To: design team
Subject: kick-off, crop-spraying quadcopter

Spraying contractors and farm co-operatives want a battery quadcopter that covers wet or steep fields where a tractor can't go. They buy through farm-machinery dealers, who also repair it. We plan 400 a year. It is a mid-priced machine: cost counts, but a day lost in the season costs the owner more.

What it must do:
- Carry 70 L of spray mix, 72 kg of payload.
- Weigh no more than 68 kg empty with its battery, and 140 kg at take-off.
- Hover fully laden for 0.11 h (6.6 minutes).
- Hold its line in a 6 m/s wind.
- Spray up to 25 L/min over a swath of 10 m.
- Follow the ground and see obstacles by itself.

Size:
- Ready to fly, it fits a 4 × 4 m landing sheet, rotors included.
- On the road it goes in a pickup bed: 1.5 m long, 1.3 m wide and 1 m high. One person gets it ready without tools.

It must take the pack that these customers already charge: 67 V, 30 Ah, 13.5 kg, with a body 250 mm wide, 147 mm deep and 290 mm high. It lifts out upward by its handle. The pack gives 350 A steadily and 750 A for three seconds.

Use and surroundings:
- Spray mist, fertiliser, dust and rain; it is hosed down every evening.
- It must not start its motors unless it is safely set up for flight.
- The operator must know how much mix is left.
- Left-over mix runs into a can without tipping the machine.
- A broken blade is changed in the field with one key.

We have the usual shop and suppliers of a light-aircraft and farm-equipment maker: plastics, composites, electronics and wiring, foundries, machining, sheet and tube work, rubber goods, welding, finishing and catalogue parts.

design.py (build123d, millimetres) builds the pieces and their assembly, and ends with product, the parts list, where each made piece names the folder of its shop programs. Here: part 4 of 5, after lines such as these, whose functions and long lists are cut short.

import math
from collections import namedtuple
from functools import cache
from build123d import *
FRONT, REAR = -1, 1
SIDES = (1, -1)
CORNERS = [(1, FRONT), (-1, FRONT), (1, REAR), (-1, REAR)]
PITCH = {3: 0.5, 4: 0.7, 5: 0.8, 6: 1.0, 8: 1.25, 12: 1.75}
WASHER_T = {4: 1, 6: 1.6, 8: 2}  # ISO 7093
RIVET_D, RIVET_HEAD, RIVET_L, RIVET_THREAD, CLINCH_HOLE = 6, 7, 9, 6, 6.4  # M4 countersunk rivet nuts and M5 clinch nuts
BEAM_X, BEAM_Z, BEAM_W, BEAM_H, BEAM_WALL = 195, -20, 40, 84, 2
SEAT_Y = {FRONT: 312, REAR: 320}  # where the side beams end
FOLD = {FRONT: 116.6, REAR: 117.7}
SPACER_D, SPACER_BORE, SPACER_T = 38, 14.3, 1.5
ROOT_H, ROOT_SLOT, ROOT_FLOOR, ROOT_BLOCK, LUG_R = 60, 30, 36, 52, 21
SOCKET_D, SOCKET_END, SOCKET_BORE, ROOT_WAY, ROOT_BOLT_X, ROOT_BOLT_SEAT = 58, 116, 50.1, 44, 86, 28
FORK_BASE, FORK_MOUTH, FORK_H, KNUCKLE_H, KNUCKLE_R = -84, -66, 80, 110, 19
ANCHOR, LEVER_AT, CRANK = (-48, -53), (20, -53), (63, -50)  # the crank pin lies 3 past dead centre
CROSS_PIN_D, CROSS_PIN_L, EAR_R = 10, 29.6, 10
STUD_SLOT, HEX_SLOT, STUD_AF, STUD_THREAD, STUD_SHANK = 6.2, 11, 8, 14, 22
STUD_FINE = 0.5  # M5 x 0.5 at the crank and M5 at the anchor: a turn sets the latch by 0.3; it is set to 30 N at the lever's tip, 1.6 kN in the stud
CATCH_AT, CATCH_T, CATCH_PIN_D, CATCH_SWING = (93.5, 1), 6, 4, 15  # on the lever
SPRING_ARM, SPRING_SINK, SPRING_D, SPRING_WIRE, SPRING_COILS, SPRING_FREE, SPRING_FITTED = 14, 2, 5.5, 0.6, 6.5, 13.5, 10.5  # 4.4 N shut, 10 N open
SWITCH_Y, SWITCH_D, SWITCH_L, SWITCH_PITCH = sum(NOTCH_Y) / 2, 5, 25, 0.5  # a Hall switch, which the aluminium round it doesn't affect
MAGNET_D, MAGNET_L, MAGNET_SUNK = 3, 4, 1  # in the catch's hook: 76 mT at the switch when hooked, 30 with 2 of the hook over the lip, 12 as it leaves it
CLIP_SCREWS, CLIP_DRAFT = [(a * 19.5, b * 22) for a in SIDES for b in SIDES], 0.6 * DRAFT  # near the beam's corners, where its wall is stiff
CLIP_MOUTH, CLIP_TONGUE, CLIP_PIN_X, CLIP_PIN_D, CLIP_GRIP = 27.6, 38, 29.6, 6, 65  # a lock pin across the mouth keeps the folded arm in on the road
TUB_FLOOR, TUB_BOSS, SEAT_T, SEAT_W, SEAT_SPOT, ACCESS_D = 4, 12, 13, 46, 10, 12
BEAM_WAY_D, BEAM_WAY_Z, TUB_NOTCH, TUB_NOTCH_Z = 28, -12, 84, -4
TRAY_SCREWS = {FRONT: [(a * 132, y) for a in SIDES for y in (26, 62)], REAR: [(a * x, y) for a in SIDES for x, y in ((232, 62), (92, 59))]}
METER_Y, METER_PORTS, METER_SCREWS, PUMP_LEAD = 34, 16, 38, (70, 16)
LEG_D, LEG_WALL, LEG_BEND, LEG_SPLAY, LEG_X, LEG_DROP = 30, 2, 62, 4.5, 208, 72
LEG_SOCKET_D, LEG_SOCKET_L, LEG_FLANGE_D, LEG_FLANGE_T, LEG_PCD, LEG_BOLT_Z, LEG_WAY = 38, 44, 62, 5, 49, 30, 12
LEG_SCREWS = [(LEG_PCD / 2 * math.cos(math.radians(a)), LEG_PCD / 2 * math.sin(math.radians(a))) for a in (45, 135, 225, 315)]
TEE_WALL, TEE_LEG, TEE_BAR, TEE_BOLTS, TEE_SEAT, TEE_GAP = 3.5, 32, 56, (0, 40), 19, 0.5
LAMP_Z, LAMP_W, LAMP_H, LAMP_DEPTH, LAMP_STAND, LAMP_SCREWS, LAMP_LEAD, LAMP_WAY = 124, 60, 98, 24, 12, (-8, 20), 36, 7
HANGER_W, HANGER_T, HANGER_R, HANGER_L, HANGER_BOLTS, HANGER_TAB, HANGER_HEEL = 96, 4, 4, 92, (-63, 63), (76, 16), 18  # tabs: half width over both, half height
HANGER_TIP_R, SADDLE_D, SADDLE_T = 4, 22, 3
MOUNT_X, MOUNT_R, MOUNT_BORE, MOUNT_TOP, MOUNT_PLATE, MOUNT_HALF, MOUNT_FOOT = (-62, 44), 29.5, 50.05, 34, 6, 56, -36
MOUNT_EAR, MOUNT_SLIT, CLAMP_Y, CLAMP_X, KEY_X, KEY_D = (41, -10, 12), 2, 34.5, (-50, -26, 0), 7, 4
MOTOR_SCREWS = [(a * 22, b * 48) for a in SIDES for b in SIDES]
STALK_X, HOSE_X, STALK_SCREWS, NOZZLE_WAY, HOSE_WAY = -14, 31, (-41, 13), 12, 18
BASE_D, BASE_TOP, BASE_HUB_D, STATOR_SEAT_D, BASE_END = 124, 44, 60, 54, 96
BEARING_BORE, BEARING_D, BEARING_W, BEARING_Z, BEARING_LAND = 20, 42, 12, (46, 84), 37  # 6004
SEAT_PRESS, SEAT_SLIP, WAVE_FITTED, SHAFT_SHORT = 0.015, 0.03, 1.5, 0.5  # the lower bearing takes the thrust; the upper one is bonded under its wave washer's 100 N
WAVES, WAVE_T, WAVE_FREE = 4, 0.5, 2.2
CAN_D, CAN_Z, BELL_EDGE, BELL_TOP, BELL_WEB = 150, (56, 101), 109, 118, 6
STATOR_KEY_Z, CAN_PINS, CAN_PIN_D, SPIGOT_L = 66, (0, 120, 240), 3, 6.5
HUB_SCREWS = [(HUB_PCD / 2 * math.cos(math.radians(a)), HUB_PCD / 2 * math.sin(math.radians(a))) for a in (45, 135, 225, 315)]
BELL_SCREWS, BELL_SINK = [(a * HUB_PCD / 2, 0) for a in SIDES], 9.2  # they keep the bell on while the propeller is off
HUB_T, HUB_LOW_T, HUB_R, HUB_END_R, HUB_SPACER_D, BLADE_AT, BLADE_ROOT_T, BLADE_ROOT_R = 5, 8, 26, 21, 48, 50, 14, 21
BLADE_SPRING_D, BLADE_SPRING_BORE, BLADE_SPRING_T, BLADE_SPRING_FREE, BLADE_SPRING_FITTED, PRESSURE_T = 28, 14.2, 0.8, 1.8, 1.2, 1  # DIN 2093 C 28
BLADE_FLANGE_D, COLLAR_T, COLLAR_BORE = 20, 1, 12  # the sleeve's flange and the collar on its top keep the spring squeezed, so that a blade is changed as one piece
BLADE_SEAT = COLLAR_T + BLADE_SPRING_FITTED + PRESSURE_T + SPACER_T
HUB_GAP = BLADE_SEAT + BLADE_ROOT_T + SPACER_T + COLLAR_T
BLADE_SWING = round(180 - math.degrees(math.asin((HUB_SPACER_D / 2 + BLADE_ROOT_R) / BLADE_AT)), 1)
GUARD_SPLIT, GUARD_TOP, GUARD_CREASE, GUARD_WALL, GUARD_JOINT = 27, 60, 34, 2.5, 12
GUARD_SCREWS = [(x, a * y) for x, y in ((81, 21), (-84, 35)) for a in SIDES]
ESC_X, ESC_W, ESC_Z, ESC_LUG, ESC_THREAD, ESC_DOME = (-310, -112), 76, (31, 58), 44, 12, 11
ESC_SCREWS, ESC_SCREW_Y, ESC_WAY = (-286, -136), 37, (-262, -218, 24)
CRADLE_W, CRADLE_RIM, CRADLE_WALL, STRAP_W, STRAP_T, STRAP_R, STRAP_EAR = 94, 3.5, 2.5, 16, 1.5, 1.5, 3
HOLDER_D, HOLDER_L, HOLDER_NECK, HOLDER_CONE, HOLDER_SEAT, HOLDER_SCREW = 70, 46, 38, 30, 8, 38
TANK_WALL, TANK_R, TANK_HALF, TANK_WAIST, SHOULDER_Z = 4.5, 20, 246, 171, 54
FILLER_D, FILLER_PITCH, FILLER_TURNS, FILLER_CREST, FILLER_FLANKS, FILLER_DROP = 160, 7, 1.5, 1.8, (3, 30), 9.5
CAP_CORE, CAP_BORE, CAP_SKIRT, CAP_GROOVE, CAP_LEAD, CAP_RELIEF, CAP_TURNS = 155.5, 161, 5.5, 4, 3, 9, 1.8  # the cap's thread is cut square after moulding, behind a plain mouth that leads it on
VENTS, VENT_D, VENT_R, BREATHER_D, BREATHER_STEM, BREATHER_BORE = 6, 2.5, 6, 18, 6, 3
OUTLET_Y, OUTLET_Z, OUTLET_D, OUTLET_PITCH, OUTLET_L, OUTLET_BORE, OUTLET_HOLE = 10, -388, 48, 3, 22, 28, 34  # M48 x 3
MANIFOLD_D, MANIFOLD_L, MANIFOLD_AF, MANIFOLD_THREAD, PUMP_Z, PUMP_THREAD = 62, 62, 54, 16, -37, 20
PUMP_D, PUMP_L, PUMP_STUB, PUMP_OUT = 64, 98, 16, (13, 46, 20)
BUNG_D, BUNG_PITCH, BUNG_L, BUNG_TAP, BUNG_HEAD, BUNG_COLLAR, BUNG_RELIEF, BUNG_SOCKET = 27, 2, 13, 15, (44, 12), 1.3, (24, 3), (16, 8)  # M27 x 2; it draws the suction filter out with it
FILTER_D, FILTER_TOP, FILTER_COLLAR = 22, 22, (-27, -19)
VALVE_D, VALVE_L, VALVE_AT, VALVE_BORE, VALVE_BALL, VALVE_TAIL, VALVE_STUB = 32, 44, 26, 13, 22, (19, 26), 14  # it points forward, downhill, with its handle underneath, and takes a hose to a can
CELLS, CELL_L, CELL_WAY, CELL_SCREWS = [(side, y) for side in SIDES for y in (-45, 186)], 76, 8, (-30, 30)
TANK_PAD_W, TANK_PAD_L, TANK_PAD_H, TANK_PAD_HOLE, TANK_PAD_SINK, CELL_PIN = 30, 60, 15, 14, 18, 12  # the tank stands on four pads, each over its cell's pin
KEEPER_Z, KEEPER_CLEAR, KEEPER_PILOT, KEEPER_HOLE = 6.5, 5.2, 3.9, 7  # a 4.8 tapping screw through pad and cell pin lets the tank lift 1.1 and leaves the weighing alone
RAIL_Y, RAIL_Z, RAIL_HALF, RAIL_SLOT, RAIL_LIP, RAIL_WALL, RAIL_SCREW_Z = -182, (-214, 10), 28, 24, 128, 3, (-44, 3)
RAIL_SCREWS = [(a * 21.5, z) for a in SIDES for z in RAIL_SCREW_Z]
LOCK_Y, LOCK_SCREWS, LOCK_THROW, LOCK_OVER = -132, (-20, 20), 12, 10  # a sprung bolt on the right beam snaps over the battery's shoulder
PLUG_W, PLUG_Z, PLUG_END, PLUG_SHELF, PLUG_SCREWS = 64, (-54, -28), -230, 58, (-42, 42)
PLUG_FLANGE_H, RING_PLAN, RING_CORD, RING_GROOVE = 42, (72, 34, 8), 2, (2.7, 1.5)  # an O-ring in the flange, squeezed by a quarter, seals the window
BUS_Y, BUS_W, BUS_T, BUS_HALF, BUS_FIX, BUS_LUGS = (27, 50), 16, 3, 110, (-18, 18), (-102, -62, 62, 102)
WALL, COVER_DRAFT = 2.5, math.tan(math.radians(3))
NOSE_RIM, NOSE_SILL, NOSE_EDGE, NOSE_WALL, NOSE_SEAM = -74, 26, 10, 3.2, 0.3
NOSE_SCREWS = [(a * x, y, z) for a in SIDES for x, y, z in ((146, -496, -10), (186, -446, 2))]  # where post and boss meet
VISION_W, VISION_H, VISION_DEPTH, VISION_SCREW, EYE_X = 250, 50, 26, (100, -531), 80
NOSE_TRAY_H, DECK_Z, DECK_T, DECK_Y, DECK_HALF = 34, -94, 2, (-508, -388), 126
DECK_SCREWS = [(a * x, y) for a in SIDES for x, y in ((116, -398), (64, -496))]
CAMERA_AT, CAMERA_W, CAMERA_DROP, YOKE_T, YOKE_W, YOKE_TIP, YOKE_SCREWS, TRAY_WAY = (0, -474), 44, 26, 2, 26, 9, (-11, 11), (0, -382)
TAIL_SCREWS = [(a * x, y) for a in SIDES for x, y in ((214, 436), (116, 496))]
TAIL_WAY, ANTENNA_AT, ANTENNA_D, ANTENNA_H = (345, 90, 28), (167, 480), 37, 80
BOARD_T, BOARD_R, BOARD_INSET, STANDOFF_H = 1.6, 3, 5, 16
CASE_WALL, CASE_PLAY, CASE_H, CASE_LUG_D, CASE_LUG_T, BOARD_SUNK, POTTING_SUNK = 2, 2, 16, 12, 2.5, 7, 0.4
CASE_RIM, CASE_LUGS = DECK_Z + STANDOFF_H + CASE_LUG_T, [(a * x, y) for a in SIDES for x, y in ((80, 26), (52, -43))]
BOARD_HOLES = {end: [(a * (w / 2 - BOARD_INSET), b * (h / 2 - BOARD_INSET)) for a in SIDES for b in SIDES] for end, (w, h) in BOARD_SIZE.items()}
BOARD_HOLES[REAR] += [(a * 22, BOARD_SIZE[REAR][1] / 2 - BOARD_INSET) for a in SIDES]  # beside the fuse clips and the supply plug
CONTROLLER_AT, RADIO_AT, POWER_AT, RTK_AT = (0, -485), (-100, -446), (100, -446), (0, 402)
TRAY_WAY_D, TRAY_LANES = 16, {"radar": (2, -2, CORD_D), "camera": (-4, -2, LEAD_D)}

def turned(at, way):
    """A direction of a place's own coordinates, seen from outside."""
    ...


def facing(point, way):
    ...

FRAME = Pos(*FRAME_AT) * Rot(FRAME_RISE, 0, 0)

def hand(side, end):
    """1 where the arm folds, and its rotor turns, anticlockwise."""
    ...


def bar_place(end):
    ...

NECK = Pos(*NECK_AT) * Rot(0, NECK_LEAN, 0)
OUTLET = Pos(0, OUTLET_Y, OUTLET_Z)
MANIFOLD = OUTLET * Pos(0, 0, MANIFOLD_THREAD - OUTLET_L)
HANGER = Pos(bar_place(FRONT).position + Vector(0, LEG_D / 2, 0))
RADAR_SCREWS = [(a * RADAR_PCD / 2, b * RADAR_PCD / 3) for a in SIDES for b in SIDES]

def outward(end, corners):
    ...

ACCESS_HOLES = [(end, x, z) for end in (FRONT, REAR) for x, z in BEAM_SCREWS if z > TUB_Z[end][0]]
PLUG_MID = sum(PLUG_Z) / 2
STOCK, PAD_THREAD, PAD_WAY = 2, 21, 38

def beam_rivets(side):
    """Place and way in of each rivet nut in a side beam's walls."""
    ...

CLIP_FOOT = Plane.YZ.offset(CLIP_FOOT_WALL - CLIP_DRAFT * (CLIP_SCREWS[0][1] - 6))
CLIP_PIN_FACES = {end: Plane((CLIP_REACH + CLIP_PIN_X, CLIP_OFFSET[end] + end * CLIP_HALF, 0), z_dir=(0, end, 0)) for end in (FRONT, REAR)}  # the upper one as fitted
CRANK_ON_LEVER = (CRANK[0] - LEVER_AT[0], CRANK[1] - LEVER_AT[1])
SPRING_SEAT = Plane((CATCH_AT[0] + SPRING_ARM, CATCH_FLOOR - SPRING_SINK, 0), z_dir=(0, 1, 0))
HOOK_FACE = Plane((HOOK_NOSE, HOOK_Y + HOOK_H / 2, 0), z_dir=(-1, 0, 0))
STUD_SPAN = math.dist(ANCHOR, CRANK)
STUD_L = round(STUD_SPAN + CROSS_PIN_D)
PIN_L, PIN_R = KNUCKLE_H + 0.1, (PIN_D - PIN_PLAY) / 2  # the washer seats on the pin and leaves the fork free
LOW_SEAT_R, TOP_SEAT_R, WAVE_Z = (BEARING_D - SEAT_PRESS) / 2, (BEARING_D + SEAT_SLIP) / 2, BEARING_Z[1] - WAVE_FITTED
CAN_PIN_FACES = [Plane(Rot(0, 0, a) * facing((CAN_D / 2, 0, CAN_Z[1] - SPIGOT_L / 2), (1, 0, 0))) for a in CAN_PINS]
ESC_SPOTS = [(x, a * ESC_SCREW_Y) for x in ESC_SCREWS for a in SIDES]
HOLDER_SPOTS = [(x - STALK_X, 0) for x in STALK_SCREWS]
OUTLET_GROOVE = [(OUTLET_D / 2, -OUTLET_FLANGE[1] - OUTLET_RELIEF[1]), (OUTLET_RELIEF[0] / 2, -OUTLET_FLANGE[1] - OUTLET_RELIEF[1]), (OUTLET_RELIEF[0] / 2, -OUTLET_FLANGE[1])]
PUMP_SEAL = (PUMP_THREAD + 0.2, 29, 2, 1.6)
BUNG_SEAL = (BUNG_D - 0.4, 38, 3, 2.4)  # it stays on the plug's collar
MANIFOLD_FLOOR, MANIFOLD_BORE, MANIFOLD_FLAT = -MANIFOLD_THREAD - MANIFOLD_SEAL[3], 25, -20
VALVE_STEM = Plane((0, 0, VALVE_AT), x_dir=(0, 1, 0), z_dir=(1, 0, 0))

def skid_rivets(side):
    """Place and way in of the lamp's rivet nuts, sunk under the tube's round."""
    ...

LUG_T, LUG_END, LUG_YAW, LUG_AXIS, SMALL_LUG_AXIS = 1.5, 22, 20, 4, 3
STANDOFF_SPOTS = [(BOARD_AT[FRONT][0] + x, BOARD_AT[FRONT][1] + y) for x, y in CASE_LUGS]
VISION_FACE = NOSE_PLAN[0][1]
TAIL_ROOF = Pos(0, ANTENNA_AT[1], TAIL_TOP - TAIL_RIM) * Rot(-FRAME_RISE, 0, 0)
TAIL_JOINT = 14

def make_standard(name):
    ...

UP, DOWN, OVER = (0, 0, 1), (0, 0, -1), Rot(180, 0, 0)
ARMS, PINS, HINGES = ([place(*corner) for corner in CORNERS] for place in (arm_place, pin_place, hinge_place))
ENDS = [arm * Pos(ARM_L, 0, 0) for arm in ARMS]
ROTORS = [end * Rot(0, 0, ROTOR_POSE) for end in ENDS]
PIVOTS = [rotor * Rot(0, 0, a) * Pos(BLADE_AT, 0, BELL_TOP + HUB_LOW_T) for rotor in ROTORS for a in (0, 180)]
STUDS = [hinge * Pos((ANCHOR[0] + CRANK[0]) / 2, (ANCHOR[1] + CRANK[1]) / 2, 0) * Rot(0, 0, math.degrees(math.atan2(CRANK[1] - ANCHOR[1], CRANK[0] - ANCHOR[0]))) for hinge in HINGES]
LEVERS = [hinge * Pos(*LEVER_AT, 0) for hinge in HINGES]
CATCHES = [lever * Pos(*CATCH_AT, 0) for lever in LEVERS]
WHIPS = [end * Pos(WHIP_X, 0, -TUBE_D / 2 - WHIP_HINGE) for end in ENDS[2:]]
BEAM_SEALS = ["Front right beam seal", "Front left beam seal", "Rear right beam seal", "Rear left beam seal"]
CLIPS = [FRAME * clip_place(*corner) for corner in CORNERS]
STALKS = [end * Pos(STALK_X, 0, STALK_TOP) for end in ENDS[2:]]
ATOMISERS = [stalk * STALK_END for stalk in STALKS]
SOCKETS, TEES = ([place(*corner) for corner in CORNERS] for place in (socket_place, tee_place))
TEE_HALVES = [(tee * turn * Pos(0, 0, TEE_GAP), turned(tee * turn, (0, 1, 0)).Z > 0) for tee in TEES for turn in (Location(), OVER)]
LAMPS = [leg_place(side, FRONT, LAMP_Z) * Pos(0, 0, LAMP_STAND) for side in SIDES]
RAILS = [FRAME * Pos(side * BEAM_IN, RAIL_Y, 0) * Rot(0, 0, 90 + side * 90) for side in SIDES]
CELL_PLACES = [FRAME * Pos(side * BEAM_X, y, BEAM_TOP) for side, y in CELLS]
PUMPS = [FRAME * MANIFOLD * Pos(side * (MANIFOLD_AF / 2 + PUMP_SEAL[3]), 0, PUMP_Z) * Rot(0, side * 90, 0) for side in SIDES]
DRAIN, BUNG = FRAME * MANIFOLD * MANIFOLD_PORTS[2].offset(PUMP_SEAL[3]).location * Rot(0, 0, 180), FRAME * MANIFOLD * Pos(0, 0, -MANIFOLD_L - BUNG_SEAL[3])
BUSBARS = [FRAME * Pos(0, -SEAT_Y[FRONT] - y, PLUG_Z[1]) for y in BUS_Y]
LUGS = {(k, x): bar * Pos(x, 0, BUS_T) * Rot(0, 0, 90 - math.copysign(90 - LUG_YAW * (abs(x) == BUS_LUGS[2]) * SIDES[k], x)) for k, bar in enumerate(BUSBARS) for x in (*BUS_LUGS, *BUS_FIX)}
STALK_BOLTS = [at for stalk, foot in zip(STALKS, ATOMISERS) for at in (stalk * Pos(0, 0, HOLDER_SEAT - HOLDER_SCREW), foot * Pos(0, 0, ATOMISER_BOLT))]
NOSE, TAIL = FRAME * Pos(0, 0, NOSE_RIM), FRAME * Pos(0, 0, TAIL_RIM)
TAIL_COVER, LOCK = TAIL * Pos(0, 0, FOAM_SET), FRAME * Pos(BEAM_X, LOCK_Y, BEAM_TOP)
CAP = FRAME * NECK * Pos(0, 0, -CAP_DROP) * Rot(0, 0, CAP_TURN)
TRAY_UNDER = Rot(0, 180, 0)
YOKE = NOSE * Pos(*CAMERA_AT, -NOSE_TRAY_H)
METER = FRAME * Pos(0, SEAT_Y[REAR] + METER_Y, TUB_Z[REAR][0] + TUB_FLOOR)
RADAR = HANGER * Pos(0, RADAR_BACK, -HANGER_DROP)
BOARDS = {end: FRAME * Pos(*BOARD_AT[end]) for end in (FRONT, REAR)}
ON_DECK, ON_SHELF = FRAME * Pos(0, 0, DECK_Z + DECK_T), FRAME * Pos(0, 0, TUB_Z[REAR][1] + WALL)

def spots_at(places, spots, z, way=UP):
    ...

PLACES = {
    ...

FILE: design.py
    "Clip washer": spots_at([clip * CLIP_FOOT.location for clip in CLIPS], CLIP_SCREWS, 0), "Clip screw": spots_at([clip * CLIP_FOOT.location for clip in CLIPS], CLIP_SCREWS, WASHER_T[4]),
    "Clip pin": [clip * CLIP_PIN_FACES[end].location for clip, (_, end) in zip(CLIPS, CORNERS)],
    "Arm root": HINGES,
    "Pivot pin": spots_at(PINS, [(0, 0)], KNUCKLE_H / 2),
    "Pin washer": spots_at(PINS, [(0, 0)], KNUCKLE_H / 2 - PIN_L, DOWN),
    "Pin screw": spots_at(PINS, [(0, 0)], KNUCKLE_H / 2 - PIN_L - 1.6, DOWN),
    "Fold spacer": [pin * Pos(0, 0, z) for pin in PINS for z in (ROOT_H / 2, -ROOT_H / 2 - SPACER_T)],
    "Latch lever": LEVERS, "Safety catch": CATCHES, "Catch pin": spots_at(CATCHES, [(0, 0)], -14), "Catch spring": [lever * SPRING_SEAT.location for lever in LEVERS],
    "Catch magnet": [catch * HOOK_FACE.offset(-MAGNET_SUNK - MAGNET_L).location for catch in CATCHES], "Root liner": [hinge * turn for hinge in HINGES for turn in (Location(), OVER)],
    "Lever pin": [hinge * facing((*LEVER_AT, a * (ROOT_H / 2 - 24)), (0, 0, a)) for hinge in HINGES for a in SIDES],
    "Latch stud": [stud * Rot(0, 90, 0) * Rot(0, 0, 30) for stud in STUDS],
    "Anchor pin": [stud * Pos(-STUD_SPAN / 2, 0, -CROSS_PIN_L / 2) for stud in STUDS],
    "Crank pin": [stud * Pos(STUD_SPAN / 2, 0, -CROSS_PIN_L / 2) for stud in STUDS],
    "Right arm tube": ARMS[::2], "Left arm tube": ARMS[1::2], "Whip base": WHIPS, "Whip": WHIPS,
    "Root bolt": spots_at(PINS, [(ROOT_BOLT_X, 0)], ROOT_BOLT_SEAT),
    "Root nut": spots_at(PINS, [(ROOT_BOLT_X, 0)], -ROOT_BOLT_SEAT, DOWN),
    "Motor mount": ENDS,
    "Mount key": [end * facing((KEY_X, 6 - MOUNT_R, 0), (0, -1, 0)) for end in ENDS],
    "Clamp screw": spots_at(ENDS, [(x, CLAMP_Y) for x in CLAMP_X], MOUNT_EAR[1], DOWN),
    "Motor base": ENDS, "Stator": ENDS,
    "Stator key": [end * facing((0, 6 - STATOR_SEAT_D / 2, STATOR_KEY_Z), (0, -1, 0)) for end in ENDS],
    "Motor screw": spots_at(ENDS, MOTOR_SCREWS, MOUNT_TOP - MOUNT_PLATE, DOWN),
    "Bearing outer ring": [end * Pos(0, 0, z) for end in ENDS for z in BEARING_Z],
    "Bearing inner ring": [end * Pos(0, 0, z) for end in ENDS for z in BEARING_Z],
    "Bearing spacer": [rotor * Pos(0, 0, BEARING_Z[0] + BEARING_W) for rotor in ROTORS], "Wave washer": [end * Pos(0, 0, WAVE_Z) for end in ENDS],
    "Motor shaft": ROTORS, "Motor bell": ROTORS, "Magnet ring": ROTORS, "Bell screw": spots_at(ROTORS, BELL_SCREWS, BELL_TOP - 0.12),
    "Ring pin": [rotor * face.offset(-6).location for rotor in ROTORS for face in CAN_PIN_FACES],
    "Shaft washer": spots_at(ROTORS, [(0, 0)], BEARING_Z[0], DOWN),
    "Shaft screw": spots_at(ROTORS, [(0, 0)], BEARING_Z[0] - 2, DOWN),
    "Lower hub plate": [rotor * Pos(0, 0, BELL_TOP) for rotor in ROTORS],
    "Hub spacer": [rotor * Pos(0, 0, BELL_TOP + HUB_LOW_T) for rotor in ROTORS],
    "Hub plate": [rotor * Pos(0, 0, BELL_TOP + HUB_LOW_T + HUB_GAP) for rotor in ROTORS],
    "Hub screw": spots_at(ROTORS, HUB_SCREWS, BELL_TOP + HUB_LOW_T + HUB_GAP + HUB_T),
    "Blade sleeve": PIVOTS, "Blade spring": [pivot * Pos(0, 0, COLLAR_T) for pivot in PIVOTS], "Pressure washer": [pivot * Pos(0, 0, COLLAR_T + BLADE_SPRING_FITTED) for pivot in PIVOTS],
    "Blade collar": [pivot * Pos(0, 0, HUB_GAP - COLLAR_T) for pivot in PIVOTS],
    "Blade washer": [pivot * Pos(0, 0, z) for pivot in PIVOTS for z in (BLADE_SEAT - SPACER_T, HUB_GAP - COLLAR_T - SPACER_T)],
    "Blade bolt": spots_at(PIVOTS, [(0, 0)], HUB_GAP + HUB_T),
    "CCW blade": [pivot * Pos(0, 0, BLADE_SEAT + BLADE_ROOT_T / 2) for k, pivot in enumerate(PIVOTS) if hand(*CORNERS[k // 2]) > 0],
    "CW blade": [pivot * Pos(0, 0, BLADE_SEAT + BLADE_ROOT_T / 2) for k, pivot in enumerate(PIVOTS) if hand(*CORNERS[k // 2]) < 0],
    "Upper guard": [end * Pos(0, 0, GUARD_SPLIT) for end in ENDS],
    "Lower guard": [end * Pos(0, 0, GUARD_SPLIT) * OVER for end in ENDS],
    "Guard screw": spots_at(ENDS, GUARD_SCREWS, GUARD_SPLIT + GUARD_JOINT - WALL, DOWN),
    "Foot screw": spots_at(ENDS[:2], [(x, 0) for x in STALK_SCREWS], MOUNT_FOOT - GUARD_WALL, DOWN),
    "Speed controller": ENDS,
    "Controller cradle": [end * Pos(0, 0, CRADLE_RIM) for end in ENDS],
    "Strap": [end * Pos(x, 0, 0) for end in ENDS for x in ESC_SCREWS],
    "Strap screw": spots_at(ENDS, ESC_SPOTS, STRAP_EAR - STRAP_T, DOWN),
    "Stalk holder": [stalk * Pos(0, 0, HOLDER_SEAT) for stalk in STALKS],
    "Holder screw": spots_at(STALKS, HOLDER_SPOTS, 1.5, DOWN),
    "Hose bush": spots_at(ENDS[2:], [(HOSE_X, 0)], MOUNT_FOOT - GUARD_WALL), "Cord bush": spots_at(ENDS[2:], [(STALK_X, 0)], MOUNT_FOOT - GUARD_WALL),
    "Stalk": STALKS, "Atomiser": ATOMISERS, "Atomiser disc": ATOMISERS,
    "Stalk bolt": [at * facing((0, -HOLDER_NECK / 2, 0), (0, -1, 0)) for at in STALK_BOLTS],
    "Stalk nut": [at * facing((0, HOLDER_NECK / 2, 0), (0, 1, 0)) for at in STALK_BOLTS],
    "Leg socket": SOCKETS,
    "Socket screw": spots_at(SOCKETS, LEG_SCREWS, -LEG_FLANGE_T, DOWN),
    "Leg bolt": [socket * facing((side * LEG_SOCKET_D / 2, 0, -LEG_BOLT_Z), (side, 0, 0)) for socket, (side, _) in zip(SOCKETS, CORNERS)],
    "Leg nut": [socket * facing((-side * LEG_SOCKET_D / 2, 0, -LEG_BOLT_Z), (-side, 0, 0)) for socket, (side, _) in zip(SOCKETS, CORNERS)],
    "Right skid": [Location()], "Left skid": [Location()],
    "Front crossbar": [bar_place(FRONT)], "Rear crossbar": [bar_place(REAR)],
    "Right tee half": [at for at, upright in TEE_HALVES if upright], "Left tee half": [at for at, upright in TEE_HALVES if not upright],
    "Tee bolt": spots_at(TEES, [(x, 0) for x in TEE_BOLTS], TEE_SEAT),
    "Tee nut": spots_at(TEES, [(x, 0) for x in TEE_BOLTS], -TEE_SEAT, DOWN),
    "Lamp frame": LAMPS, "Lamp": LAMPS, "Lamp bush": spots_at(LAMPS, [(0, LAMP_LEAD)], LEG_D / 2 - LAMP_STAND - 0.6, DOWN),
    "Lamp screw": spots_at(LAMPS, [(0, y) for y in LAMP_SCREWS], LAMP_DEPTH),
    "Radar hanger": [HANGER], "Radar": [RADAR],
    "Hanger bolt": [HANGER * facing((x, -LEG_D, 0), (0, -1, 0)) for x in HANGER_BOLTS],
    "Hanger saddle": [HANGER * Pos(x, 0, 0) for x in HANGER_BOLTS], "Hanger washer": [HANGER * facing((x, SADDLE_T + HANGER_T, 0), (0, 1, 0)) for x in HANGER_BOLTS],
    "Hanger nut": [HANGER * facing((x, SADDLE_T + HANGER_T + WASHER_T[4], 0), (0, 1, 0)) for x in HANGER_BOLTS],
    "Radar screw": spots_at([RADAR], RADAR_SCREWS, HANGER_T),
    "Battery rail": RAILS,
    "Rail screw": [rail * facing((RAIL_WALL, y, z), (1, 0, 0)) for rail in RAILS for y, z in RAIL_SCREWS],
    "Battery": [FRAME], "Battery socket": [FRAME],
    "Battery lock": [LOCK], "Lock bolt": [LOCK], "Lock screw": spots_at([LOCK], [(0, y) for y in LOCK_SCREWS], 2),
    "Plug screw": [FRAME * facing((x, 6 - SEAT_Y[FRONT], PLUG_MID), (0, 1, 0)) for x in PLUG_SCREWS],
    "Busbar": BUSBARS, "Clinch nut": spots_at(BUSBARS, [(x, 0) for x in BUS_LUGS], 0, DOWN),
    "Cable lug": [lug for (_, x), lug in LUGS.items() if x in BUS_LUGS], "Small lug": [LUGS[1, x] for x in BUS_FIX],
    "Rear board fuse": [LUGS[0, BUS_FIX[0]]], "Power module fuse": [LUGS[0, BUS_FIX[1]]],
    "Busbar screw": [lug * Pos(0, 0, LUG_T) for (_, x), lug in LUGS.items() if x in BUS_FIX],
    "Lug screw": [lug * Pos(0, 0, LUG_T) for (_, x), lug in LUGS.items() if x in BUS_LUGS],
    "Load cell": CELL_PLACES,
    "Cell screw": spots_at(CELL_PLACES, [(0, y) for y in CELL_SCREWS], 4),
    "Tank": [FRAME], "Tank pad": [FRAME * Pos(side * BEAM_X, y, SHOULDER_Z - TANK_PAD_H) * Rot(0, 0, 90 - side * 90) for side, y in CELLS], "Outlet": [FRAME * OUTLET],
    "Tank screw": [FRAME * facing((side * (BEAM_X + TANK_PAD_W / 2), y, SHOULDER_Z - TANK_PAD_H + KEEPER_Z), (side, 0, 0)) for side, y in CELLS],
    "Strainer": [FRAME * NECK], "Cap gasket": [FRAME * NECK], "Tank cap": [CAP], "Breather": [CAP],
    "Manifold": [FRAME * MANIFOLD], "Outlet gasket": [FRAME * MANIFOLD * Pos(0, 0, MANIFOLD_FLOOR)],
    "Filter plug": [BUNG], "Plug gasket": [BUNG * Pos(0, 0, BUNG_SEAL[3] - BUNG_SEAL[2])], "Suction filter": [FRAME * MANIFOLD], "Drain valve": [DRAIN], "Drain handle": [DRAIN],
    "Pump gasket": [unit * Pos(0, 0, -PUMP_SEAL[3]) for unit in (*PUMPS, DRAIN)], "Pump": PUMPS, "Pump impeller": PUMPS, "Flow meter": [METER],
    "Meter screw": spots_at([METER], [(a * METER_SCREWS, 0) for a in SIDES], -TUB_FLOOR - STOCK, DOWN),
    "Nose tray": [NOSE * TRAY_UNDER], "Nose cover": [NOSE * Pos(0, 0, NOSE_SEAM)], "Tail tray": [TAIL * TRAY_UNDER], "Tail cover": [TAIL_COVER], "Tail gasket": [TAIL],
    "Tray screw": spots_at([NOSE], outward(FRONT, TRAY_SCREWS[FRONT]), -WALL, DOWN) + spots_at([ON_SHELF], outward(REAR, TRAY_SCREWS[REAR]), 0),
    "Cover screw": [FRAME * facing((x, y, z - WALL), DOWN) for x, y, z in NOSE_SCREWS] + spots_at([TAIL], TAIL_SCREWS, TAIL_JOINT - WALL, DOWN),

    "Deck": [FRAME * Pos(0, 0, DECK_Z)], "Deck screw": spots_at([ON_DECK], DECK_SCREWS, 0),
    "Standoff": spots_at([FRAME], STANDOFF_SPOTS, DECK_Z),
    "Front board": [BOARDS[FRONT]], "Rear board": [BOARDS[REAR]],
    "Board case": [BOARDS[FRONT] * Pos(0, 0, BOARD_SUNK) * TRAY_UNDER], "Potting": [BOARDS[FRONT]], "Case screw": spots_at([BOARDS[FRONT]], CASE_LUGS, BOARD_SUNK),
    "Front board screw": spots_at([BOARDS[FRONT]], BOARD_HOLES[FRONT], BOARD_T),
    "Rear board screw": spots_at([BOARDS[REAR]], BOARD_HOLES[REAR], BOARD_T),
    "Flight controller": [ON_DECK * Pos(*CONTROLLER_AT)], "Radio": [ON_DECK * Pos(*RADIO_AT)], "Power module": [ON_DECK * Pos(*POWER_AT)], "RTK receiver": [ON_SHELF * Pos(*RTK_AT)],
    "Antenna": spots_at([TAIL_COVER * TAIL_ROOF], [(a * ANTENNA_AT[0], 0) for a in SIDES], 0),
    "Antenna nut": spots_at([TAIL_COVER * TAIL_ROOF], [(a * ANTENNA_AT[0], 0) for a in SIDES], -WALL, DOWN),
    "Vision bar": [NOSE], "Vision eye": [NOSE * Pos(a * EYE_X, VISION_FACE + 6, VISION_H - 14) for a in SIDES],
    "Vision screw": spots_at([NOSE], [(a * VISION_SCREW[0], VISION_SCREW[1]) for a in SIDES], -WALL, DOWN),
    "Camera yoke": [YOKE], "Yoke screw": spots_at([YOKE], [(x, 0) for x in YOKE_SCREWS], -YOKE_T, DOWN),
    "Camera": [YOKE * Pos(0, 0, -CAMERA_DROP)],
    "Camera screw": [YOKE * facing((a * (CAMERA_W / 2 + YOKE_T), 0, -CAMERA_DROP), (a, 0, 0)) for a in SIDES],
}

STANDARD = {
    "Beam screw": "ISO4762 M6x25", "Fork dowel": "ISO2338 6x16", "Fork bolt": "ISO4762 M8x35", "Catch pin": "ISO2338 4x28", "Clip screw": "ISO4762 M4x16", "Clip washer": "ISO7093 M4",
    "Pin washer": "ISO7093 M6", "Pin screw": "ISO7380 M6x12", "Lever pin": "ISO2338 8x24", "Root bolt": "ISO4762 M5x65", "Root nut": "ISO7040 M5",
    "Mount key": "ISO2338 4x6", "Clamp screw": "ISO4762 M5x20", "Motor screw": "ISO4762 M6x16", "Shaft washer": "ISO7093 M8", "Shaft screw": "ISO7380 M8x16",
    "Hub screw": "ISO4762 M5x50", "Blade bolt": "ISO7380 M8x35", "Bell screw": "ISO10642 M4x12", "Guard screw": "TAPPING 4.2x16", "Foot screw": "ISO7380 M5x12",
    "Strap screw": "ISO4762 M4x40", "Holder screw": "ISO4762 M5x18", "Stalk bolt": "ISO4762 M4x45", "Stalk nut": "ISO10511 M4", "Socket screw": "ISO4762 M5x14", "Leg bolt": "ISO4762 M5x45",
    "Leg nut": "ISO7040 M5", "Tee bolt": "ISO4762 M4x45", "Tee nut": "ISO10511 M4", "Lamp screw": "ISO7380 M4x30", "Hanger bolt": "ISO4762 M4x45", "Hanger washer": "ISO7093 M4",
    "Hanger nut": "ISO10511 M4", "Radar screw": "ISO4762 M4x12", "Rail screw": "ISO4762 M4x12", "Plug screw": "ISO4762 M5x14", "Busbar screw": "ISO4762 M5x16",
    "Lug screw": "ISO4762 M5x8", "Cell screw": "ISO4762 M4x14", "Meter screw": "ISO4762 M4x14", "Tray screw": "ISO4762 M5x10", "Cover screw": "TAPPING 4.2x16",
    "Deck screw": "TAPPING 4.2x13", "Standoff": f"STANDOFF M3x{STANDOFF_H}", "Case screw": "ISO4762 M3x8", "Front board screw": "TAPPING 2.9x6.5", "Rear board screw": "TAPPING 2.9x9.5", "Antenna nut": "ISO4035 M12",
    "Vision screw": "ISO4762 M4x12", "Yoke screw": "TAPPING 4.2x13", "Camera screw": "ISO7380 M4x8", "Stator key": "ISO2338 4x8", "Ring pin": "ISO2338 3x6", "Clinch nut": "CLINCH M5",
    "Lid screw": "ISO7380 M4x10", "Lock screw": "ISO4762 M4x12", "Tank screw": "TAPPING 4.8x32",
}


def copies(name, shape=None):
    return [at * (shape or make_standard(STANDARD[name])) for at in PLACES[name]]


def latch_swing(fold):
    """How far the lever has turned on the root when the arm has folded so far."""
    pivot, anchor, crank = Vector(*LEVER_AT).rotate(Axis.Z, fold), Vector(*ANCHOR), Vector(*CRANK_ON_LEVER)
    span = anchor - pivot
    opening = math.acos((span.length ** 2 + crank.length ** 2 - STUD_SPAN ** 2) / (2 * span.length * crank.length))
    return round((fold + math.degrees(math.atan2(crank.Y, crank.X) - math.atan2(span.Y, span.X) - opening)) % 360, 1)


# ---------------------------------------------------------------- the product

BLACK, DARK, ORANGE, WHITE = "#1c1e1f", "#3a3d42", "#f7914a", "#eef2f6 plastic"
ALU, STAINLESS, NYLON = "aluminium 6061-T6", "stainless steel 303", "PA6-GF30"
MADE = {  # material, finish
    "Front crossbeam": ("aluminium A356", "black paint"), "Rear crossbeam": ("aluminium A356", "black paint"),
    "Right beam": ("aluminium 6063-T6", "black anodised"), "Left beam": ("aluminium 6063-T6", "black anodised"),
    "Fork": (ALU, "black anodised"), "Arm root": (ALU, "black anodised"), "Latch lever": (ALU, "black anodised"),
    "Pivot pin": ("stainless steel 420", "blackened steel"), "Latch stud": (STAINLESS, "stainless steel"), "Anchor pin": (STAINLESS, "stainless steel"), "Crank pin": (STAINLESS, "stainless steel"),
    "Safety catch": ("aluminium 7075-T6", "black anodised"), "Catch spring": ("stainless steel 304", "stainless steel"), "Bearing spacer": (ALU, "aluminium"),
    "Lower hub plate": ("aluminium 7075-T6", "black anodised"), "Busbar lid": ("aluminium 5052-H32", "black anodised"), "Lid gasket": ("foam", "black rubber"),
    "Fold spacer": ("acetal (POM)", "black plastic"), "Blade washer": ("acetal (POM)", "black plastic"), "Pressure washer": ("stainless steel 304", "stainless steel"), "Root liner": ("PA6", f"{BLACK} plastic"),
    "Parking clip": (NYLON, f"{BLACK} plastic"), "Rear parking clip": (NYLON, f"{BLACK} plastic"), "Board case": (NYLON, f"{BLACK} plastic"),
    "Motor mount": (ALU, "black anodised"), "Motor base": (ALU, "black anodised"), "Motor shaft": (STAINLESS, "stainless steel"), "Motor bell": (ALU, "aluminium"),
    "Hub plate": ("aluminium 7075-T6", "black anodised"), "Hub spacer": (ALU, "black anodised"), "Blade sleeve": ("stainless steel 304", "stainless steel"), "Blade collar": ("stainless steel 304", "stainless steel"),
    "Upper guard": (NYLON, f"{DARK} plastic"), "Lower guard": (NYLON, f"{DARK} plastic"), "Controller cradle": (NYLON, f"{BLACK} plastic"), "Strap": ("aluminium 5052-H32", "black anodised"),
    "Stalk holder": (ALU, "black anodised"), "Stalk": (ALU, "black anodised"), "Leg socket": (ALU, "black anodised"),
    "Right skid": (ALU, "black paint"), "Left skid": (ALU, "black paint"), "Front crossbar": (ALU, "black paint"), "Rear crossbar": (ALU, "black paint"),
    "Right tee half": (NYLON, f"{BLACK} plastic"), "Left tee half": (NYLON, f"{BLACK} plastic"), "Lamp frame": (NYLON, f"{BLACK} plastic"),
    "Radar hanger": ("aluminium 5052-H32", "black anodised"), "Camera yoke": ("aluminium 5052-H32", "black anodised"), "Deck": ("aluminium 5052-H32", "aluminium"),
    "Battery rail": ("PA6", f"{BLACK} plastic"), "Busbar": ("copper", "tin"),
    "Tank": ("HDPE", WHITE), "Tank pad": ("HDPE", WHITE), "Outlet": ("HDPE", WHITE), "Tank cap": ("HDPE", "#232a36 plastic"), "Manifold": ("acetal (POM)", "black plastic"),
    "Filter plug": ("acetal (POM)", "black plastic"), "Plug gasket": ("rubber EPDM", "black rubber"), "Cap gasket": ("rubber EPDM", "black rubber"), "Outlet gasket": ("rubber EPDM", "black rubber"), "Pump gasket": ("rubber EPDM", "black rubber"),
    "Nose cover": ("ASA", f"{ORANGE} plastic"), "Tail cover": ("ASA", f"{ORANGE} plastic"), "Nose tray": (NYLON, f"{DARK} plastic"), "Tail tray": (NYLON, f"{BLACK} plastic"),
    "Front board": ("FR4", "green"), "Rear board": ("FR4", "green"),
}
FOLDERS = {"Fold spacer": "friction_washer", "Blade washer": "friction_washer"}


def point(place, x=0, y=0, z=0):
    return [round(v, 3) for v in (place * Pos(x, y, z)).position]


def axis(place, way=UP):
    return [round(v, 6) for v in turned(place, way)]


def female(d, holes, way, depth, pitch=None):
    return [{"male": False, "d": d, "pitch": pitch or PITCH[d], "from": list(at), "to": list(Vector(at) + Vector(way) * depth)} for at in holes]


def male(d, pitch, z0, z1):
    return [{"male": True, "d": d, "pitch": pitch, "from": [0, 0, z0], "to": [0, 0, z1]}]


MOTOR = "frameless air-cooled outrunner motor 138 x 30, 36 slots 42 poles, 42 rpm/V, 67 V 5500 W, 160 A peak"
ATOMISER = "centrifugal atomiser with brushless motor, driver, anti-drip valve and 12 mm push-in ports, 8 mm bore to the disc, 67 V 500 W"
PUMP = "magnetic-drive impeller pump with brushless motor, driver, plug, swivel inlet and 12 mm push-in outlet, 67 V 150 W, 15 L/min"
VISION = "binocular vision sensor IP67, 12 V 4 W"
DRAIN_VALVE = f"PP ball valve, M{PUMP_THREAD} x 1.5 with swivel, to a {VALVE_TAIL[0]} mm hose tail"
WHIP = "hinged whip antenna 2.4 and 5.8 GHz, with friction hinge"
BATTERY_LOCK = "spring slam latch, 12 throw, with Hall switch that closes on the thrown bolt, IP67, 12 V 0.1 W"
TUBE = "carbon fibre tube 50 x 46, cut and drilled"
BOUGHT = {  # name, material, finish, grams, threads
    "Right arm tube": (f"{TUBE}, right", "carbon fibre", "#24282a plastic", 365), "Left arm tube": (f"{TUBE}, left", "carbon fibre", "#24282a plastic", 365),
    "Arm switch": ("Hall-effect proximity switch M5 x 0.5, PNP, on at 30 mT and off at 22, IP67, 12 V 0.1 W", "stainless steel 303", "stainless steel", 4, male(SWITCH_D, SWITCH_PITCH, 0, SWITCH_L)),
    "Catch magnet": (f"NdFeB magnet N42 {MAGNET_D} x {MAGNET_L}, epoxy-coated", "steel", "black paint", 0.2),
    "Clip pin": (f"ball-lock pin {CLIP_PIN_D} x {CLIP_GRIP}", "stainless steel 303", "stainless steel", 21),
    "Whip base": (WHIP, "ASA", f"{BLACK} plastic", 6), "Whip": (WHIP, "ASA", f"{BLACK} plastic", 4),
    "Battery lock": (BATTERY_LOCK, "aluminium", "black anodised", 35), "Lock bolt": (BATTERY_LOCK, "stainless steel 304", "stainless steel", 60),
    "Wave washer": (f"wave washer 41.4 x 36 x {WAVE_T}, {WAVES} waves, {WAVE_FREE} high, 100 N at {WAVE_FITTED}", "spring steel", "blackened steel", 1),
    "Blade spring": (f"disc spring DIN 2093 C {BLADE_SPRING_D}, {BLADE_SPRING_D} x {BLADE_SPRING_BORE} x {BLADE_SPRING_T}, {BLADE_SPRING_FREE} high, 740 N at {BLADE_SPRING_FITTED}", "stainless spring steel 301", "stainless steel", 2.9),
    "Stator": (MOTOR, "electrical steel M270-35A", "copper", 1750), "Magnet ring": (MOTOR, "steel", "#c4c8d0 paint", 680),
    "CCW blade": ("folding propeller blade 62 x 22 CCW", "carbon-filled nylon", f"{BLACK} plastic", 330),
    "CW blade": ("folding propeller blade 62 x 22 CW", "carbon-filled nylon", f"{BLACK} plastic", 330),
    "Speed controller": ("sealed speed controller 25 to 80 V, 200 A peak, input limit set to 160 A, PWM and CAN", "aluminium", "#c9ccd4 paint", 520, female(4, [(x, y, ESC_Z[0]) for x, y in ESC_SPOTS], UP, ESC_THREAD)),
    "Atomiser": (ATOMISER, NYLON, f"{BLACK} plastic", 480), "Atomiser disc": (ATOMISER, "acetal (POM)", f"{BLACK} plastic", 45),
    "Pump": (PUMP, "PP", f"{BLACK} plastic", 420, male(PUMP_THREAD, 1.5, 0, -PUMP_STUB)), "Pump impeller": (PUMP, "PP", "white plastic", 25),
    "Drain valve": (DRAIN_VALVE, "PP", f"{BLACK} plastic", 35, male(PUMP_THREAD, 1.5, 0, -VALVE_STUB)), "Drain handle": (DRAIN_VALVE, "PP", f"{BLACK} plastic", 10),
    "Suction filter": (f"suction filter thimble {FILTER_D} mm, 50 mesh", "PP", "white plastic", 9),
    "Hose bush": ("rubber grommet bush 12 x 18", "rubber EPDM", "black rubber", 2), "Cord bush": ("rubber grommet bush 6.5 x 12", "rubber EPDM", "black rubber", 1),
    "Lamp bush": ("rubber grommet bush 3 x 7", "rubber EPDM", "black rubber", 0.2), "Access plug": ("rubber blanking plug 12", "rubber EPDM", "black rubber", 0.8),
    "Nose seal": ("split multi-hole cable grommet 168 x 26", "rubber EPDM", "black rubber", 28), "Tail seal": ("split multi-hole cable grommet 180 x 28", "rubber EPDM", "black rubber", 32),
    "Tail gasket": ("self-adhesive foam sealing tape 5 x 2", "foam", "black rubber", 2),
    **{name: (f"split multi-hole cable grommet {BEAM_WAY_D}, {name[:-10].lower()}", "rubber EPDM", "black rubber", 4) for name in BEAM_SEALS},
    "Tray seal": (f"split two-hole cable grommet {TRAY_WAY_D}", "rubber EPDM", "black rubber", 1.5), "Socket ring": (f"O-ring 61 x {RING_CORD}", "rubber EPDM", "black rubber", 0.7),
    "Front cable seal": ("split multi-hole cable grommet 40, four ways", "rubber EPDM", "black rubber", 8), "Rear cable seal": ("split multi-hole cable grommet 40, seven ways", "rubber EPDM", "black rubber", 7),
    "Flow meter": ("twin electromagnetic flow meter with 12 mm push-in ports, 12 V 1 W", "PP", f"{BLACK} plastic", 170, female(4, [(a * METER_SCREWS, 0, 0) for a in SIDES], UP, 11)),
    "Load cell": ("load cell 100 kg with overload stop, CAN amplifier and switch input, IP67, 12 V 0.3 W", "aluminium", "black paint", 75),
    "Strainer": ("basket strainer 128 mm, 50 mesh", "PP", "white plastic", 35), "Breather": (f"two-way umbrella and duckbill valve {BREATHER_D} mm, in from 0.2 kPa, out from 1 kPa", "rubber EPDM", "black rubber", 0.6),
    "Rivet nut": ("knurled countersunk rivet nut M4", "stainless steel 304", "stainless steel", 1, female(4, [(0, 0, -RIVET_L)], UP, RIVET_THREAD)),
    "Lamp": ("twin LED work lamp 12 V 8 W", "PC", "white plastic", 85),
    "Potting": ("soft clear polyurethane potting resin", "rubber", "clear", 115),
    "Radar": ("terrain and obstacle radar 12 V 10 W", "PC", f"{BLACK} plastic", 480, female(4, [(x, y, 0) for x, y in RADAR_SCREWS], DOWN, 10)),
    "Hanger saddle": (f"saddle washer {SADDLE_D} for {LEG_D} mm tube", "aluminium", "black anodised", 4),
    "Battery": ("lithium battery 18S 30 Ah 67 V, 350 A, 750 A (25C) peak, with main switch, fuse, protection, thermistor and CAN", "PC-ABS", "#6a666c plastic", 13500),
    "Battery socket": ("blade socket for an 18S battery, with floating contacts and data blade, 350 A, 750 A peak", "PBT-GF30 V0", "black plastic", 330, female(5, [(x, y, PLUG_Z[1]) for x, y in outward(FRONT, [(x, y) for x in BUS_FIX for y in BUS_Y])], DOWN, 14)),
    "Cable lug": ("crimp ring lug 10-5", "copper", "tin", 5), "Small lug": ("crimp ring lug 4-5", "copper", "tin", 3),
    "Rear board fuse": ("bolt-down fuse 30 A 125 V DC with lead", "PBT-GF30 V0", "black plastic", 14), "Power module fuse": ("bolt-down fuse 5 A 125 V DC with lead", "PBT-GF30 V0", "black plastic", 14),
    "Flight controller": ("flight controller with inertial unit, barometer, two supply inputs and two isolated CAN ports, IP67, 12 V 5 W", "aluminium", "black paint", 110),
    "Radio": ("radio and video link for two antennas, IP67, 12 V 8 W", "aluminium", "black paint", 90),
    "Power module": ("power module 80 V to 12 V, two separate outputs of 80 and 20 W, IP67", "aluminium", "black paint", 95),
    "RTK receiver": ("RTK receiver for two antennas, IP67, 12 V 2 W", "aluminium", "black paint", 70),
    "Antenna": ("RTK helix antenna", "ASA", f"{BLACK} plastic", 35, male(12, PITCH[12], 0, -12)),
    "Vision bar": (VISION, "PC", "#7d777c plastic", 210, female(4, [(a * VISION_SCREW[0], VISION_SCREW[1], 0) for a in SIDES], UP, 12)), "Vision eye": (VISION, "PC", "#141010 plastic", 10),
    "Camera": ("sealed FPV camera 12 V 2 W", "aluminium", "black paint", 60, [t for a in SIDES for t in female(4, [(a * CAMERA_W / 2, 0, 0)], (-a, 0, 0), 9)]),
}

pieces = {name: {"folder": FOLDERS.get(name, name.lower().replace(" ", "_")), "material": material, "finish": finish} for name, (material, finish) in MADE.items()}
pieces |= {name: dict(zip(("bought", "material", "finish", "grams", "threads"), entry)) for name, entry in BOUGHT.items()}
pieces |= {name: {"bought": size, "finish": "stainless steel"} for name, size in STANDARD.items()}
pieces |= {name: {"bought": "BEARING 6004"} for name in ("Bearing outer ring", "Bearing inner ring")}  # with rubber seals, 2RS
pieces["Latch stud"]["threads"] = male(5, STUD_FINE, STUD_L / 2 - STUD_THREAD, STUD_L / 2) + male(5, PITCH[5], STUD_THREAD - STUD_L / 2, -STUD_L / 2)
for name, pitch in (("Anchor pin", PITCH[5]), ("Crank pin", STUD_FINE)):
    pieces[name]["threads"] = female(5, [(-CROSS_PIN_D / 2, 0, CROSS_PIN_L / 2)], (1, 0, 0), CROSS_PIN_D, pitch)
pieces["Wave washer"]["flexible"] = pieces["Blade spring"]["flexible"] = True
pieces["Outlet"]["threads"] = male(OUTLET_D, OUTLET_PITCH, -OUTLET_L, OUTLET_GROOVE[0][1])
pieces["Manifold"]["threads"] = female(OUTLET_D, [(0, 0, 0)], DOWN, MANIFOLD_THREAD, OUTLET_PITCH)
pieces["Manifold"]["threads"] += female(BUNG_D, [(0, 0, 1.5 - MANIFOLD_L)], UP, BUNG_TAP - 1.5, BUNG_PITCH)
pieces["Filter plug"]["threads"] = male(BUNG_D, BUNG_PITCH, BUNG_L, BUNG_COLLAR + BUNG_RELIEF[1])


# ---------------------------------------------------------------- what moves

CORNER_NAMES = ["front right", "front left", "rear right", "rear left"]
SIDE_NAMES = ["right", "left"]


def every(*names):
    return [f"{name}-{n + 1}" for name in names for n in range(len(PLACES[name]))]


def share(k, *names, among=4):
    """The copies that belong to the k-th of several like units."""
    return [copy for name in names for copy in every(name)[k * len(PLACES[name]) // among:(k + 1) * len(PLACES[name]) // among]]


def one(k, name, among=4):
    return share(k, name, among=among)[0]


def blades(k):
    return share(k // 2, "CCW blade" if hand(*CORNERS[k]) > 0 else "CW blade", among=2)


def arm_tube(k):
    return one(k // 2, f"{SIDE_NAMES[k % 2].title()} arm tube", 2)


def place_of(copy):
    name, n = copy.rsplit("-", 1)
    return PLACES[name][int(n) - 1]


def slide(name, place, way, travel, **more):
    return {"name": name, "type": "slide", "on": "frame", "moves": name, "at": point(place), "axis": axis(place, way), "range": [0, travel], **more}


def hinge(name, on, place, way=UP, **more):
    return {"name": name, "type": "hinge", "on": on, "moves": name, "at": point(place), "axis": axis(place, way), **more}


ARM_PARTS = ["Arm root", "Root liner", "Lever pin", "Arm switch", "Root bolt", "Root nut", "Motor mount", "Mount key", "Clamp screw", "Motor base", "Stator", "Stator key", "Motor screw", "Bearing outer ring",
             "Wave washer", "Upper guard", "Lower guard", "Guard screw", "Speed controller", "Controller cradle", "Strap", "Strap screw"]
STALK_PARTS = ["Hose bush", "Cord bush", "Stalk holder", "Holder screw", "Stalk", "Stalk bolt", "Stalk nut", "Atomiser"]
ROTOR_PARTS = ["Bearing inner ring", "Bearing spacer", "Motor shaft", "Motor bell", "Bell screw", "Magnet ring", "Ring pin", "Shaft washer", "Shaft screw",
               "Lower hub plate", "Hub plate", "Hub spacer", "Hub screw", "Blade sleeve", "Blade spring", "Pressure washer", "Blade washer", "Blade collar", "Blade bolt"]
CABLE_SEALS, CROSSBEAMS = every("Front cable seal", "Rear cable seal"), {FRONT: "Front crossbeam-1", REAR: "Rear crossbeam-1"}
ROTOR_PARKED = {FRONT: 0, REAR: 10}
LATCH_STRETCH = 0.1
ROTOR_RATED, ROTOR_PEAK, ROTOR_RPM = 24, 36, 2300  # 160 A at 0.227 N m/A, which the propeller takes at that speed: 1.7 times the thrust of laden hover
CLIP_PIN_OUT, WHIP_FOLD = CLIP_GRIP + 8, 90

bodies, joints, stops, loops, drives, joins, springs = {"frame": []}, [], [], [], [], [], []
for k, (corner, (side, end)) in enumerate(zip(CORNER_NAMES, CORNERS)):
    arm, lever, link, catch, pin, rotor = (f"{corner} {part}" for part in ("arm", "latch", "latch link", "catch", "clip pin", "rotor"))
    root, tube, clip = one(k, "Arm root"), arm_tube(k), every("Parking clip", "Rear parking clip")[k]
    bodies[arm] = [tube, *share(k, *ARM_PARTS)] + (share(k, "Foot screw", among=2) if end == FRONT else share(k - 2, *STALK_PARTS, "Whip base", among=2))
    bodies[lever], bodies[link], bodies[rotor] = share(k, "Latch lever", "Catch pin", "Catch spring"), share(k, "Latch stud", "Anchor pin", "Crank pin"), share(k, *ROTOR_PARTS)
    bodies[catch], bodies[pin] = share(k, "Safety catch", "Catch magnet"), share(k, "Clip pin")
    parked = {rotor: ROTOR_PARKED[end], f"{corner} blade 1": 92, f"{corner} blade 2": -92, catch: CATCH_SWING, pin: CLIP_PIN_OUT}
    joints += [
        hinge(arm, "frame", HINGES[k], range=[-LATCH_STRETCH, FOLD[end]], after=parked, holds_by=[*bodies[pin], tube]),
        hinge(lever, arm, LEVERS[k], DOWN, range=[0, latch_swing(FOLD[end])], after=parked, holds_by=[one(k, "Safety catch"), root]),
        hinge(catch, lever, CATCHES[k], DOWN, range=[0, CATCH_SWING]),
        hinge(link, "frame", HINGES[k] * Pos(*ANCHOR, 0)),
        hinge(rotor, arm, ENDS[k], (0, 0, hand(side, end))),
        slide(pin, PLACES["Clip pin"][k], UP, CLIP_PIN_OUT, loose=True)]
    springs.append({"copy": one(k, "Catch spring"), "from": [lever, point(PLACES["Catch spring"][k])], "to": [catch, point(PLACES["Catch spring"][k], z=SPRING_FITTED)]})
    stops += [{"joint": catch, "at": angle, "between": share(k, "Safety catch", "Latch lever")} for angle in (0, CATCH_SWING)]
    loops.append({"between": [link, lever], "at": point(HINGES[k], *CRANK), "axis": axis(HINGES[k])})
    stops += [{"joint": arm, "at": -LATCH_STRETCH, "between": [root, one(k, "Fork")]}, {"joint": arm, "at": FOLD[end], "between": [tube, clip]}, {"joint": lever, "at": 0, "between": [one(k, "Latch lever"), root]}]
    drives.append({"joint": rotor, "by": share(k, "Stator", "Magnet ring"), "rated": ROTOR_RATED, "peak": ROTOR_PEAK, "speed": 6 * ROTOR_RPM})
    for n, copy in enumerate(blades(k)):
        blade = f"{corner} blade {n + 1}"
        bodies[blade] = [copy]
        joints.append(hinge(blade, rotor, PIVOTS[2 * k + n], range=[-BLADE_SWING, BLADE_SWING], holds_by=[one(2 * k + n, "Blade washer", 8), copy]))
        stops += [{"joint": blade, "at": a * BLADE_SWING, "between": [copy, one(k, "Hub spacer")]} for a in SIDES]
    for held, holder, how in (("Stator key", "Motor base", "press"), ("Lever pin", "Arm root", "press"), ("Catch pin", "Latch lever", "press"), ("Mount key", "Motor mount", "press"),
                              ("Stator", "Motor base", "glue"), ("Bearing inner ring", "Motor shaft", "press"), ("Magnet ring", "Motor bell", "glue"), ("Ring pin", "Motor bell", "press"),
                              ("Shaft screw", "Motor shaft", "glue"), ("Hub screw", "Motor shaft", "glue"), ("Blade bolt", "Lower hub plate", "glue"), ("Pin screw", "Pivot pin", "glue"),
                              ("Arm switch", "Arm root", "glue"), ("Catch magnet", "Safety catch", "glue")):
        joins += [[copy, one(k, holder), how] for copy in share(k, held)]
    joins += [[tube, root, "glue"], [tube, one(k, "Motor mount"), "clamp"], *[[strap, tube, "clamp"] for strap in share(k, "Strap")]]
    joins += [[copy, one(k, "Motor base"), how] for copy, how in zip(share(k, "Bearing outer ring"), ("press", "glue"))]  # both with retaining compound
    joins.append([CABLE_SEALS[k], one(k, "Fork"), "press"])
    joins += [[copy, CROSSBEAMS[end], "press"] for copy in share(k, "Fork dowel")]
    joins += [[one(k, "Latch stud"), copy, "glue"] for copy in share(k, "Anchor pin", "Crank pin")]  # a removable thread-locker, so that the latch can be set again at a service
for k, side in enumerate(SIDE_NAMES):
    disc, pump, whip = f"{side} atomiser", f"{side} pump", f"{side} whip"
    bodies[whip], unit = share(k, "Whip", among=2), share(k, "Whip", "Whip base", among=2)
    joints.append(hinge(whip, f"rear {side} arm", WHIPS[k], (0, 1, 0), range=[0, WHIP_FOLD], holds_by=unit))
    stops += [{"joint": whip, "at": angle, "between": unit} for angle in (0, WHIP_FOLD)]
    joins += [[unit[1], arm_tube(k + 2), "glue"], [one(k, "Lamp bush", 2), f"{side.title()} skid-1", "press"]]
    bodies[disc], bodies[pump] = share(k, "Atomiser disc", among=2), share(k, "Pump impeller", among=2)
    joints += [hinge(disc, f"rear {side} arm", ATOMISERS[k]), hinge(pump, "frame", PUMPS[k])]
    joins += [[bush, one(k + 2, "Motor mount"), "press"] for bush in share(k, "Hose bush", "Cord bush", among=2)]
    drives += [{"joint": disc, "by": share(k, "Atomiser", "Atomiser disc", among=2), "rated": 0.3, "peak": 0.5, "speed": 6 * 15000},
               {"joint": pump, "by": share(k, "Pump", "Pump impeller", among=2), "rated": 0.15, "peak": 0.25, "speed": 6 * 8000}]
bodies["battery"], bodies["battery lock"] = ["Battery-1"], ["Lock bolt-1"]
joints += [slide("battery lock", LOCK, (1, 0, 0), LOCK_THROW),
           slide("battery", FRAME * Pos(0, RAIL_Y, 0), UP, 380, comes_out=True, after={"battery lock": LOCK_THROW}, holds_by=["Lock bolt-1", "Battery-1"])]
stops += [{"joint": "battery", "at": 0, "between": ["Battery-1", "Battery rail-1"]}, *[{"joint": "battery lock", "at": at, "between": ["Lock bolt-1", "Battery lock-1"]} for at in (0, LOCK_THROW)]]
bodies["cap"] = every("Tank cap", "Breather", "Cap gasket")
joints.append({**hinge("cap", "frame", CAP), "type": "screw", "pitch": FILLER_PITCH, "range": [0, round(CAP_TURNS * 360)], "comes_out": True, "holds_by": ["Cap gasket-1", "Tank-1"]})
stops.append({"joint": "cap", "at": 0, "between": ["Cap gasket-1", "Tank-1"]})
bodies["drain"], valve = every("Drain handle"), every("Drain handle", "Drain valve")
joints.append(hinge("drain", "frame", DRAIN * VALVE_STEM.location, DOWN, range=[0, 90], holds_by=valve))
stops += [{"joint": "drain", "at": angle, "between": valve} for angle in (0, 90)]
joins += [["Cap gasket-1", "Tank cap-1", "press"], ["Breather-1", "Tank cap-1", "snap"], ["Suction filter-1", "Filter plug-1", "press"], ["Plug gasket-1", "Filter plug-1", "press"]]
joins += [[pad, cell, "rests"] for pad, cell in zip(every("Tank pad"), every("Load cell"))] + [["Strainer-1", "Tank-1", "rests"]]
joins += [[copy, "Tank-1", "weld"] for copy in every("Outlet", "Tank pad")]
joins += [[copy, CROSSBEAMS[end], "press"] for copy, (end, _, _) in zip(every("Access plug"), ACCESS_HOLES)]
joins += [["Tail seal-1", "Tail tray-1", "press"], ["Lid gasket-1", "Busbar lid-1", "glue"], ["Tail gasket-1", "Tail tray-1", "glue"]]
joins += [[copy, CROSSBEAMS[end], "press"] for copy, (_, end) in zip(every(*BEAM_SEALS), CORNERS)] + [["Tray seal-1", "Nose tray-1", "press"]]
joins.append(["Nose seal-1", "Front crossbeam-1", "glue"])  # bedded in sealant
RIVETED = [f"{name.title()} {part}-1" for part, seats in (("beam", beam_rivets), ("skid", skid_rivets)) for side, name in zip(SIDES, SIDE_NAMES) for _ in seats(side)]
joins += [[nut, wall, "crimp"] for nut, wall in zip(every("Rivet nut"), RIVETED)] + [[copy, "Deck-1", "press"] for copy in every("Standoff")]
joins += [[copy, bar, "press"] for n, bar in enumerate(every("Busbar")) for copy in share(n, "Clinch nut", among=2)]
joins.append(["Potting-1", "Board case-1", "glue"])
joins += [[collar, sleeve, "crimp"] for collar, sleeve in zip(every("Blade collar"), every("Blade sleeve"))]
joins += [[copy, "Deck-1", "glue"] for copy in every("Flight controller", "Radio", "Power module")] + [["RTK receiver-1", "Tail tray-1", "glue"]]


def at_all(corners, **moves):
    return {f"{CORNER_NAMES[k]} {name.replace('_', ' ')}": value for k in corners for name, value in moves.items()}


def spraying(turns):
    return {f"{side} {name}": 360 * turns for side in SIDE_NAMES for name in ("pump", "atomiser")}


ALL, FRONT_PAIR, REAR_PAIR = range(4), (0, 1), (2, 3)
show = [
    {"move": at_all(ALL, rotor=720), "seconds": 1.2},
    {"move": at_all(ALL, rotor=2160) | spraying(6), "seconds": 1.8, "steady": True},
    {"move": at_all(FRONT_PAIR, rotor=2520 + ROTOR_PARKED[FRONT]) | at_all(REAR_PAIR, rotor=2520 + ROTOR_PARKED[REAR]) | spraying(7), "seconds": 0.8},
    {"move": at_all(ALL, blade_1=92, blade_2=-92, catch=CATCH_SWING, clip_pin=CLIP_PIN_OUT) | {f"{side} whip": WHIP_FOLD for side in SIDE_NAMES}, "seconds": 0.8},
    {"move": at_all(FRONT_PAIR, latch=latch_swing(FOLD[FRONT])), "seconds": 1},
    {"move": at_all(REAR_PAIR, latch=latch_swing(FOLD[REAR])), "seconds": 1},
    {"move": at_all(ALL, catch=0, clip_pin=0), "seconds": 0.4}]


# ---------------------------------------------------------------- order of assembly

def put(copies, way=UP, travel=80, place=None):
    """Each copy comes from a direction of its own coordinates, or of a given place."""
    steps = {}
    for copy in every(copies) if isinstance(copies, str) else copies:
        steps.setdefault(tuple(axis(place or place_of(copy), way)), []).append(copy)
    return [{"put": together, "from": list(way), "travel": travel} for way, together in steps.items()]


def group(name, steps, place, way=UP, travel=200, path=None, **more):
    move = {"path": [[round(v, 3) for v in turned(place, leg)] for leg in path]} if path else {"from": axis(place, way), "travel": travel}
    return [{"group": name, "steps": steps}, {"put": [f"@{name}"], **move, **more}]


def first(*copies):
    return [{"put": list(copies)}]


OUT, BACK, AHEAD = (1, 0, 0), (0, 1, 0), (0, -1, 0)


def motor_steps(k):
    """The lower inner ring is backed from below while the shaft is pressed in; the shaft guides the can over the stator."""
    (low_outer, high_outer), (low_inner, high_inner) = share(k, "Bearing outer ring"), share(k, "Bearing inner ring")
    can = first(one(k, "Motor bell")) + put(share(k, "Motor shaft"), DOWN) + put(share(k, "Bell screw")) + put(share(k, "Magnet ring"), DOWN) + put(share(k, "Ring pin"), UP, 20)
    return [*first(one(k, "Motor base")), *put([low_outer, low_inner], DOWN), *put(share(k, "Bearing spacer")), *put(share(k, "Wave washer")), *put([high_outer, high_inner]),
            *put(share(k, "Stator key"), UP, 20), *put(share(k, "Stator")), *group(f"{CORNER_NAMES[k]} can", can, ENDS[k]), *put(share(k, "Shaft washer")), *put(share(k, "Shaft screw"))]


def arm_steps(k):
    def part(name, way=UP, travel=80):
        return put(share(k, name), way, travel)

    drive = first(one(k, "Motor mount")) + part("Mount key") + group(f"{CORNER_NAMES[k]} motor", motor_steps(k), ENDS[k]) + part("Motor screw")
    upper, lower = share(k, "Root liner")
    steps = [*first(one(k, "Arm root")), *part("Arm switch", UP, 40), *group(f"{CORNER_NAMES[k]} liner", first(lower) + put([upper], UP, 20), HINGES[k], (-1, 0, 0), 130),
             *put([arm_tube(k)], OUT, 100), *part("Root bolt"), *part("Root nut"), *group(f"{CORNER_NAMES[k]} drive", drive, ENDS[k], OUT), *part("Clamp screw"),
             *part("Controller cradle"), *part("Speed controller"), *part("Strap", DOWN), *part("Strap screw"), *part("Upper guard", UP, 120), *part("Lower guard", UP, 120), *part("Guard screw", UP, 120)]
    if k in FRONT_PAIR:
        return steps + put(share(k, "Foot screw", among=2))
    hose_bush, cord_bush, holder, screws, stalk, bolts, nuts, atomiser, disc = (share(k - 2, name, among=2) for name in (*STALK_PARTS, "Atomiser disc"))
    return steps + put(hose_bush + cord_bush, DOWN) + put(holder, DOWN) + put(screws) + put(stalk, DOWN) + put(atomiser + disc, DOWN) + put(bolts) + put(nuts, UP, 20) + put(share(k - 2, "Whip base", "Whip", among=2), DOWN, 20)
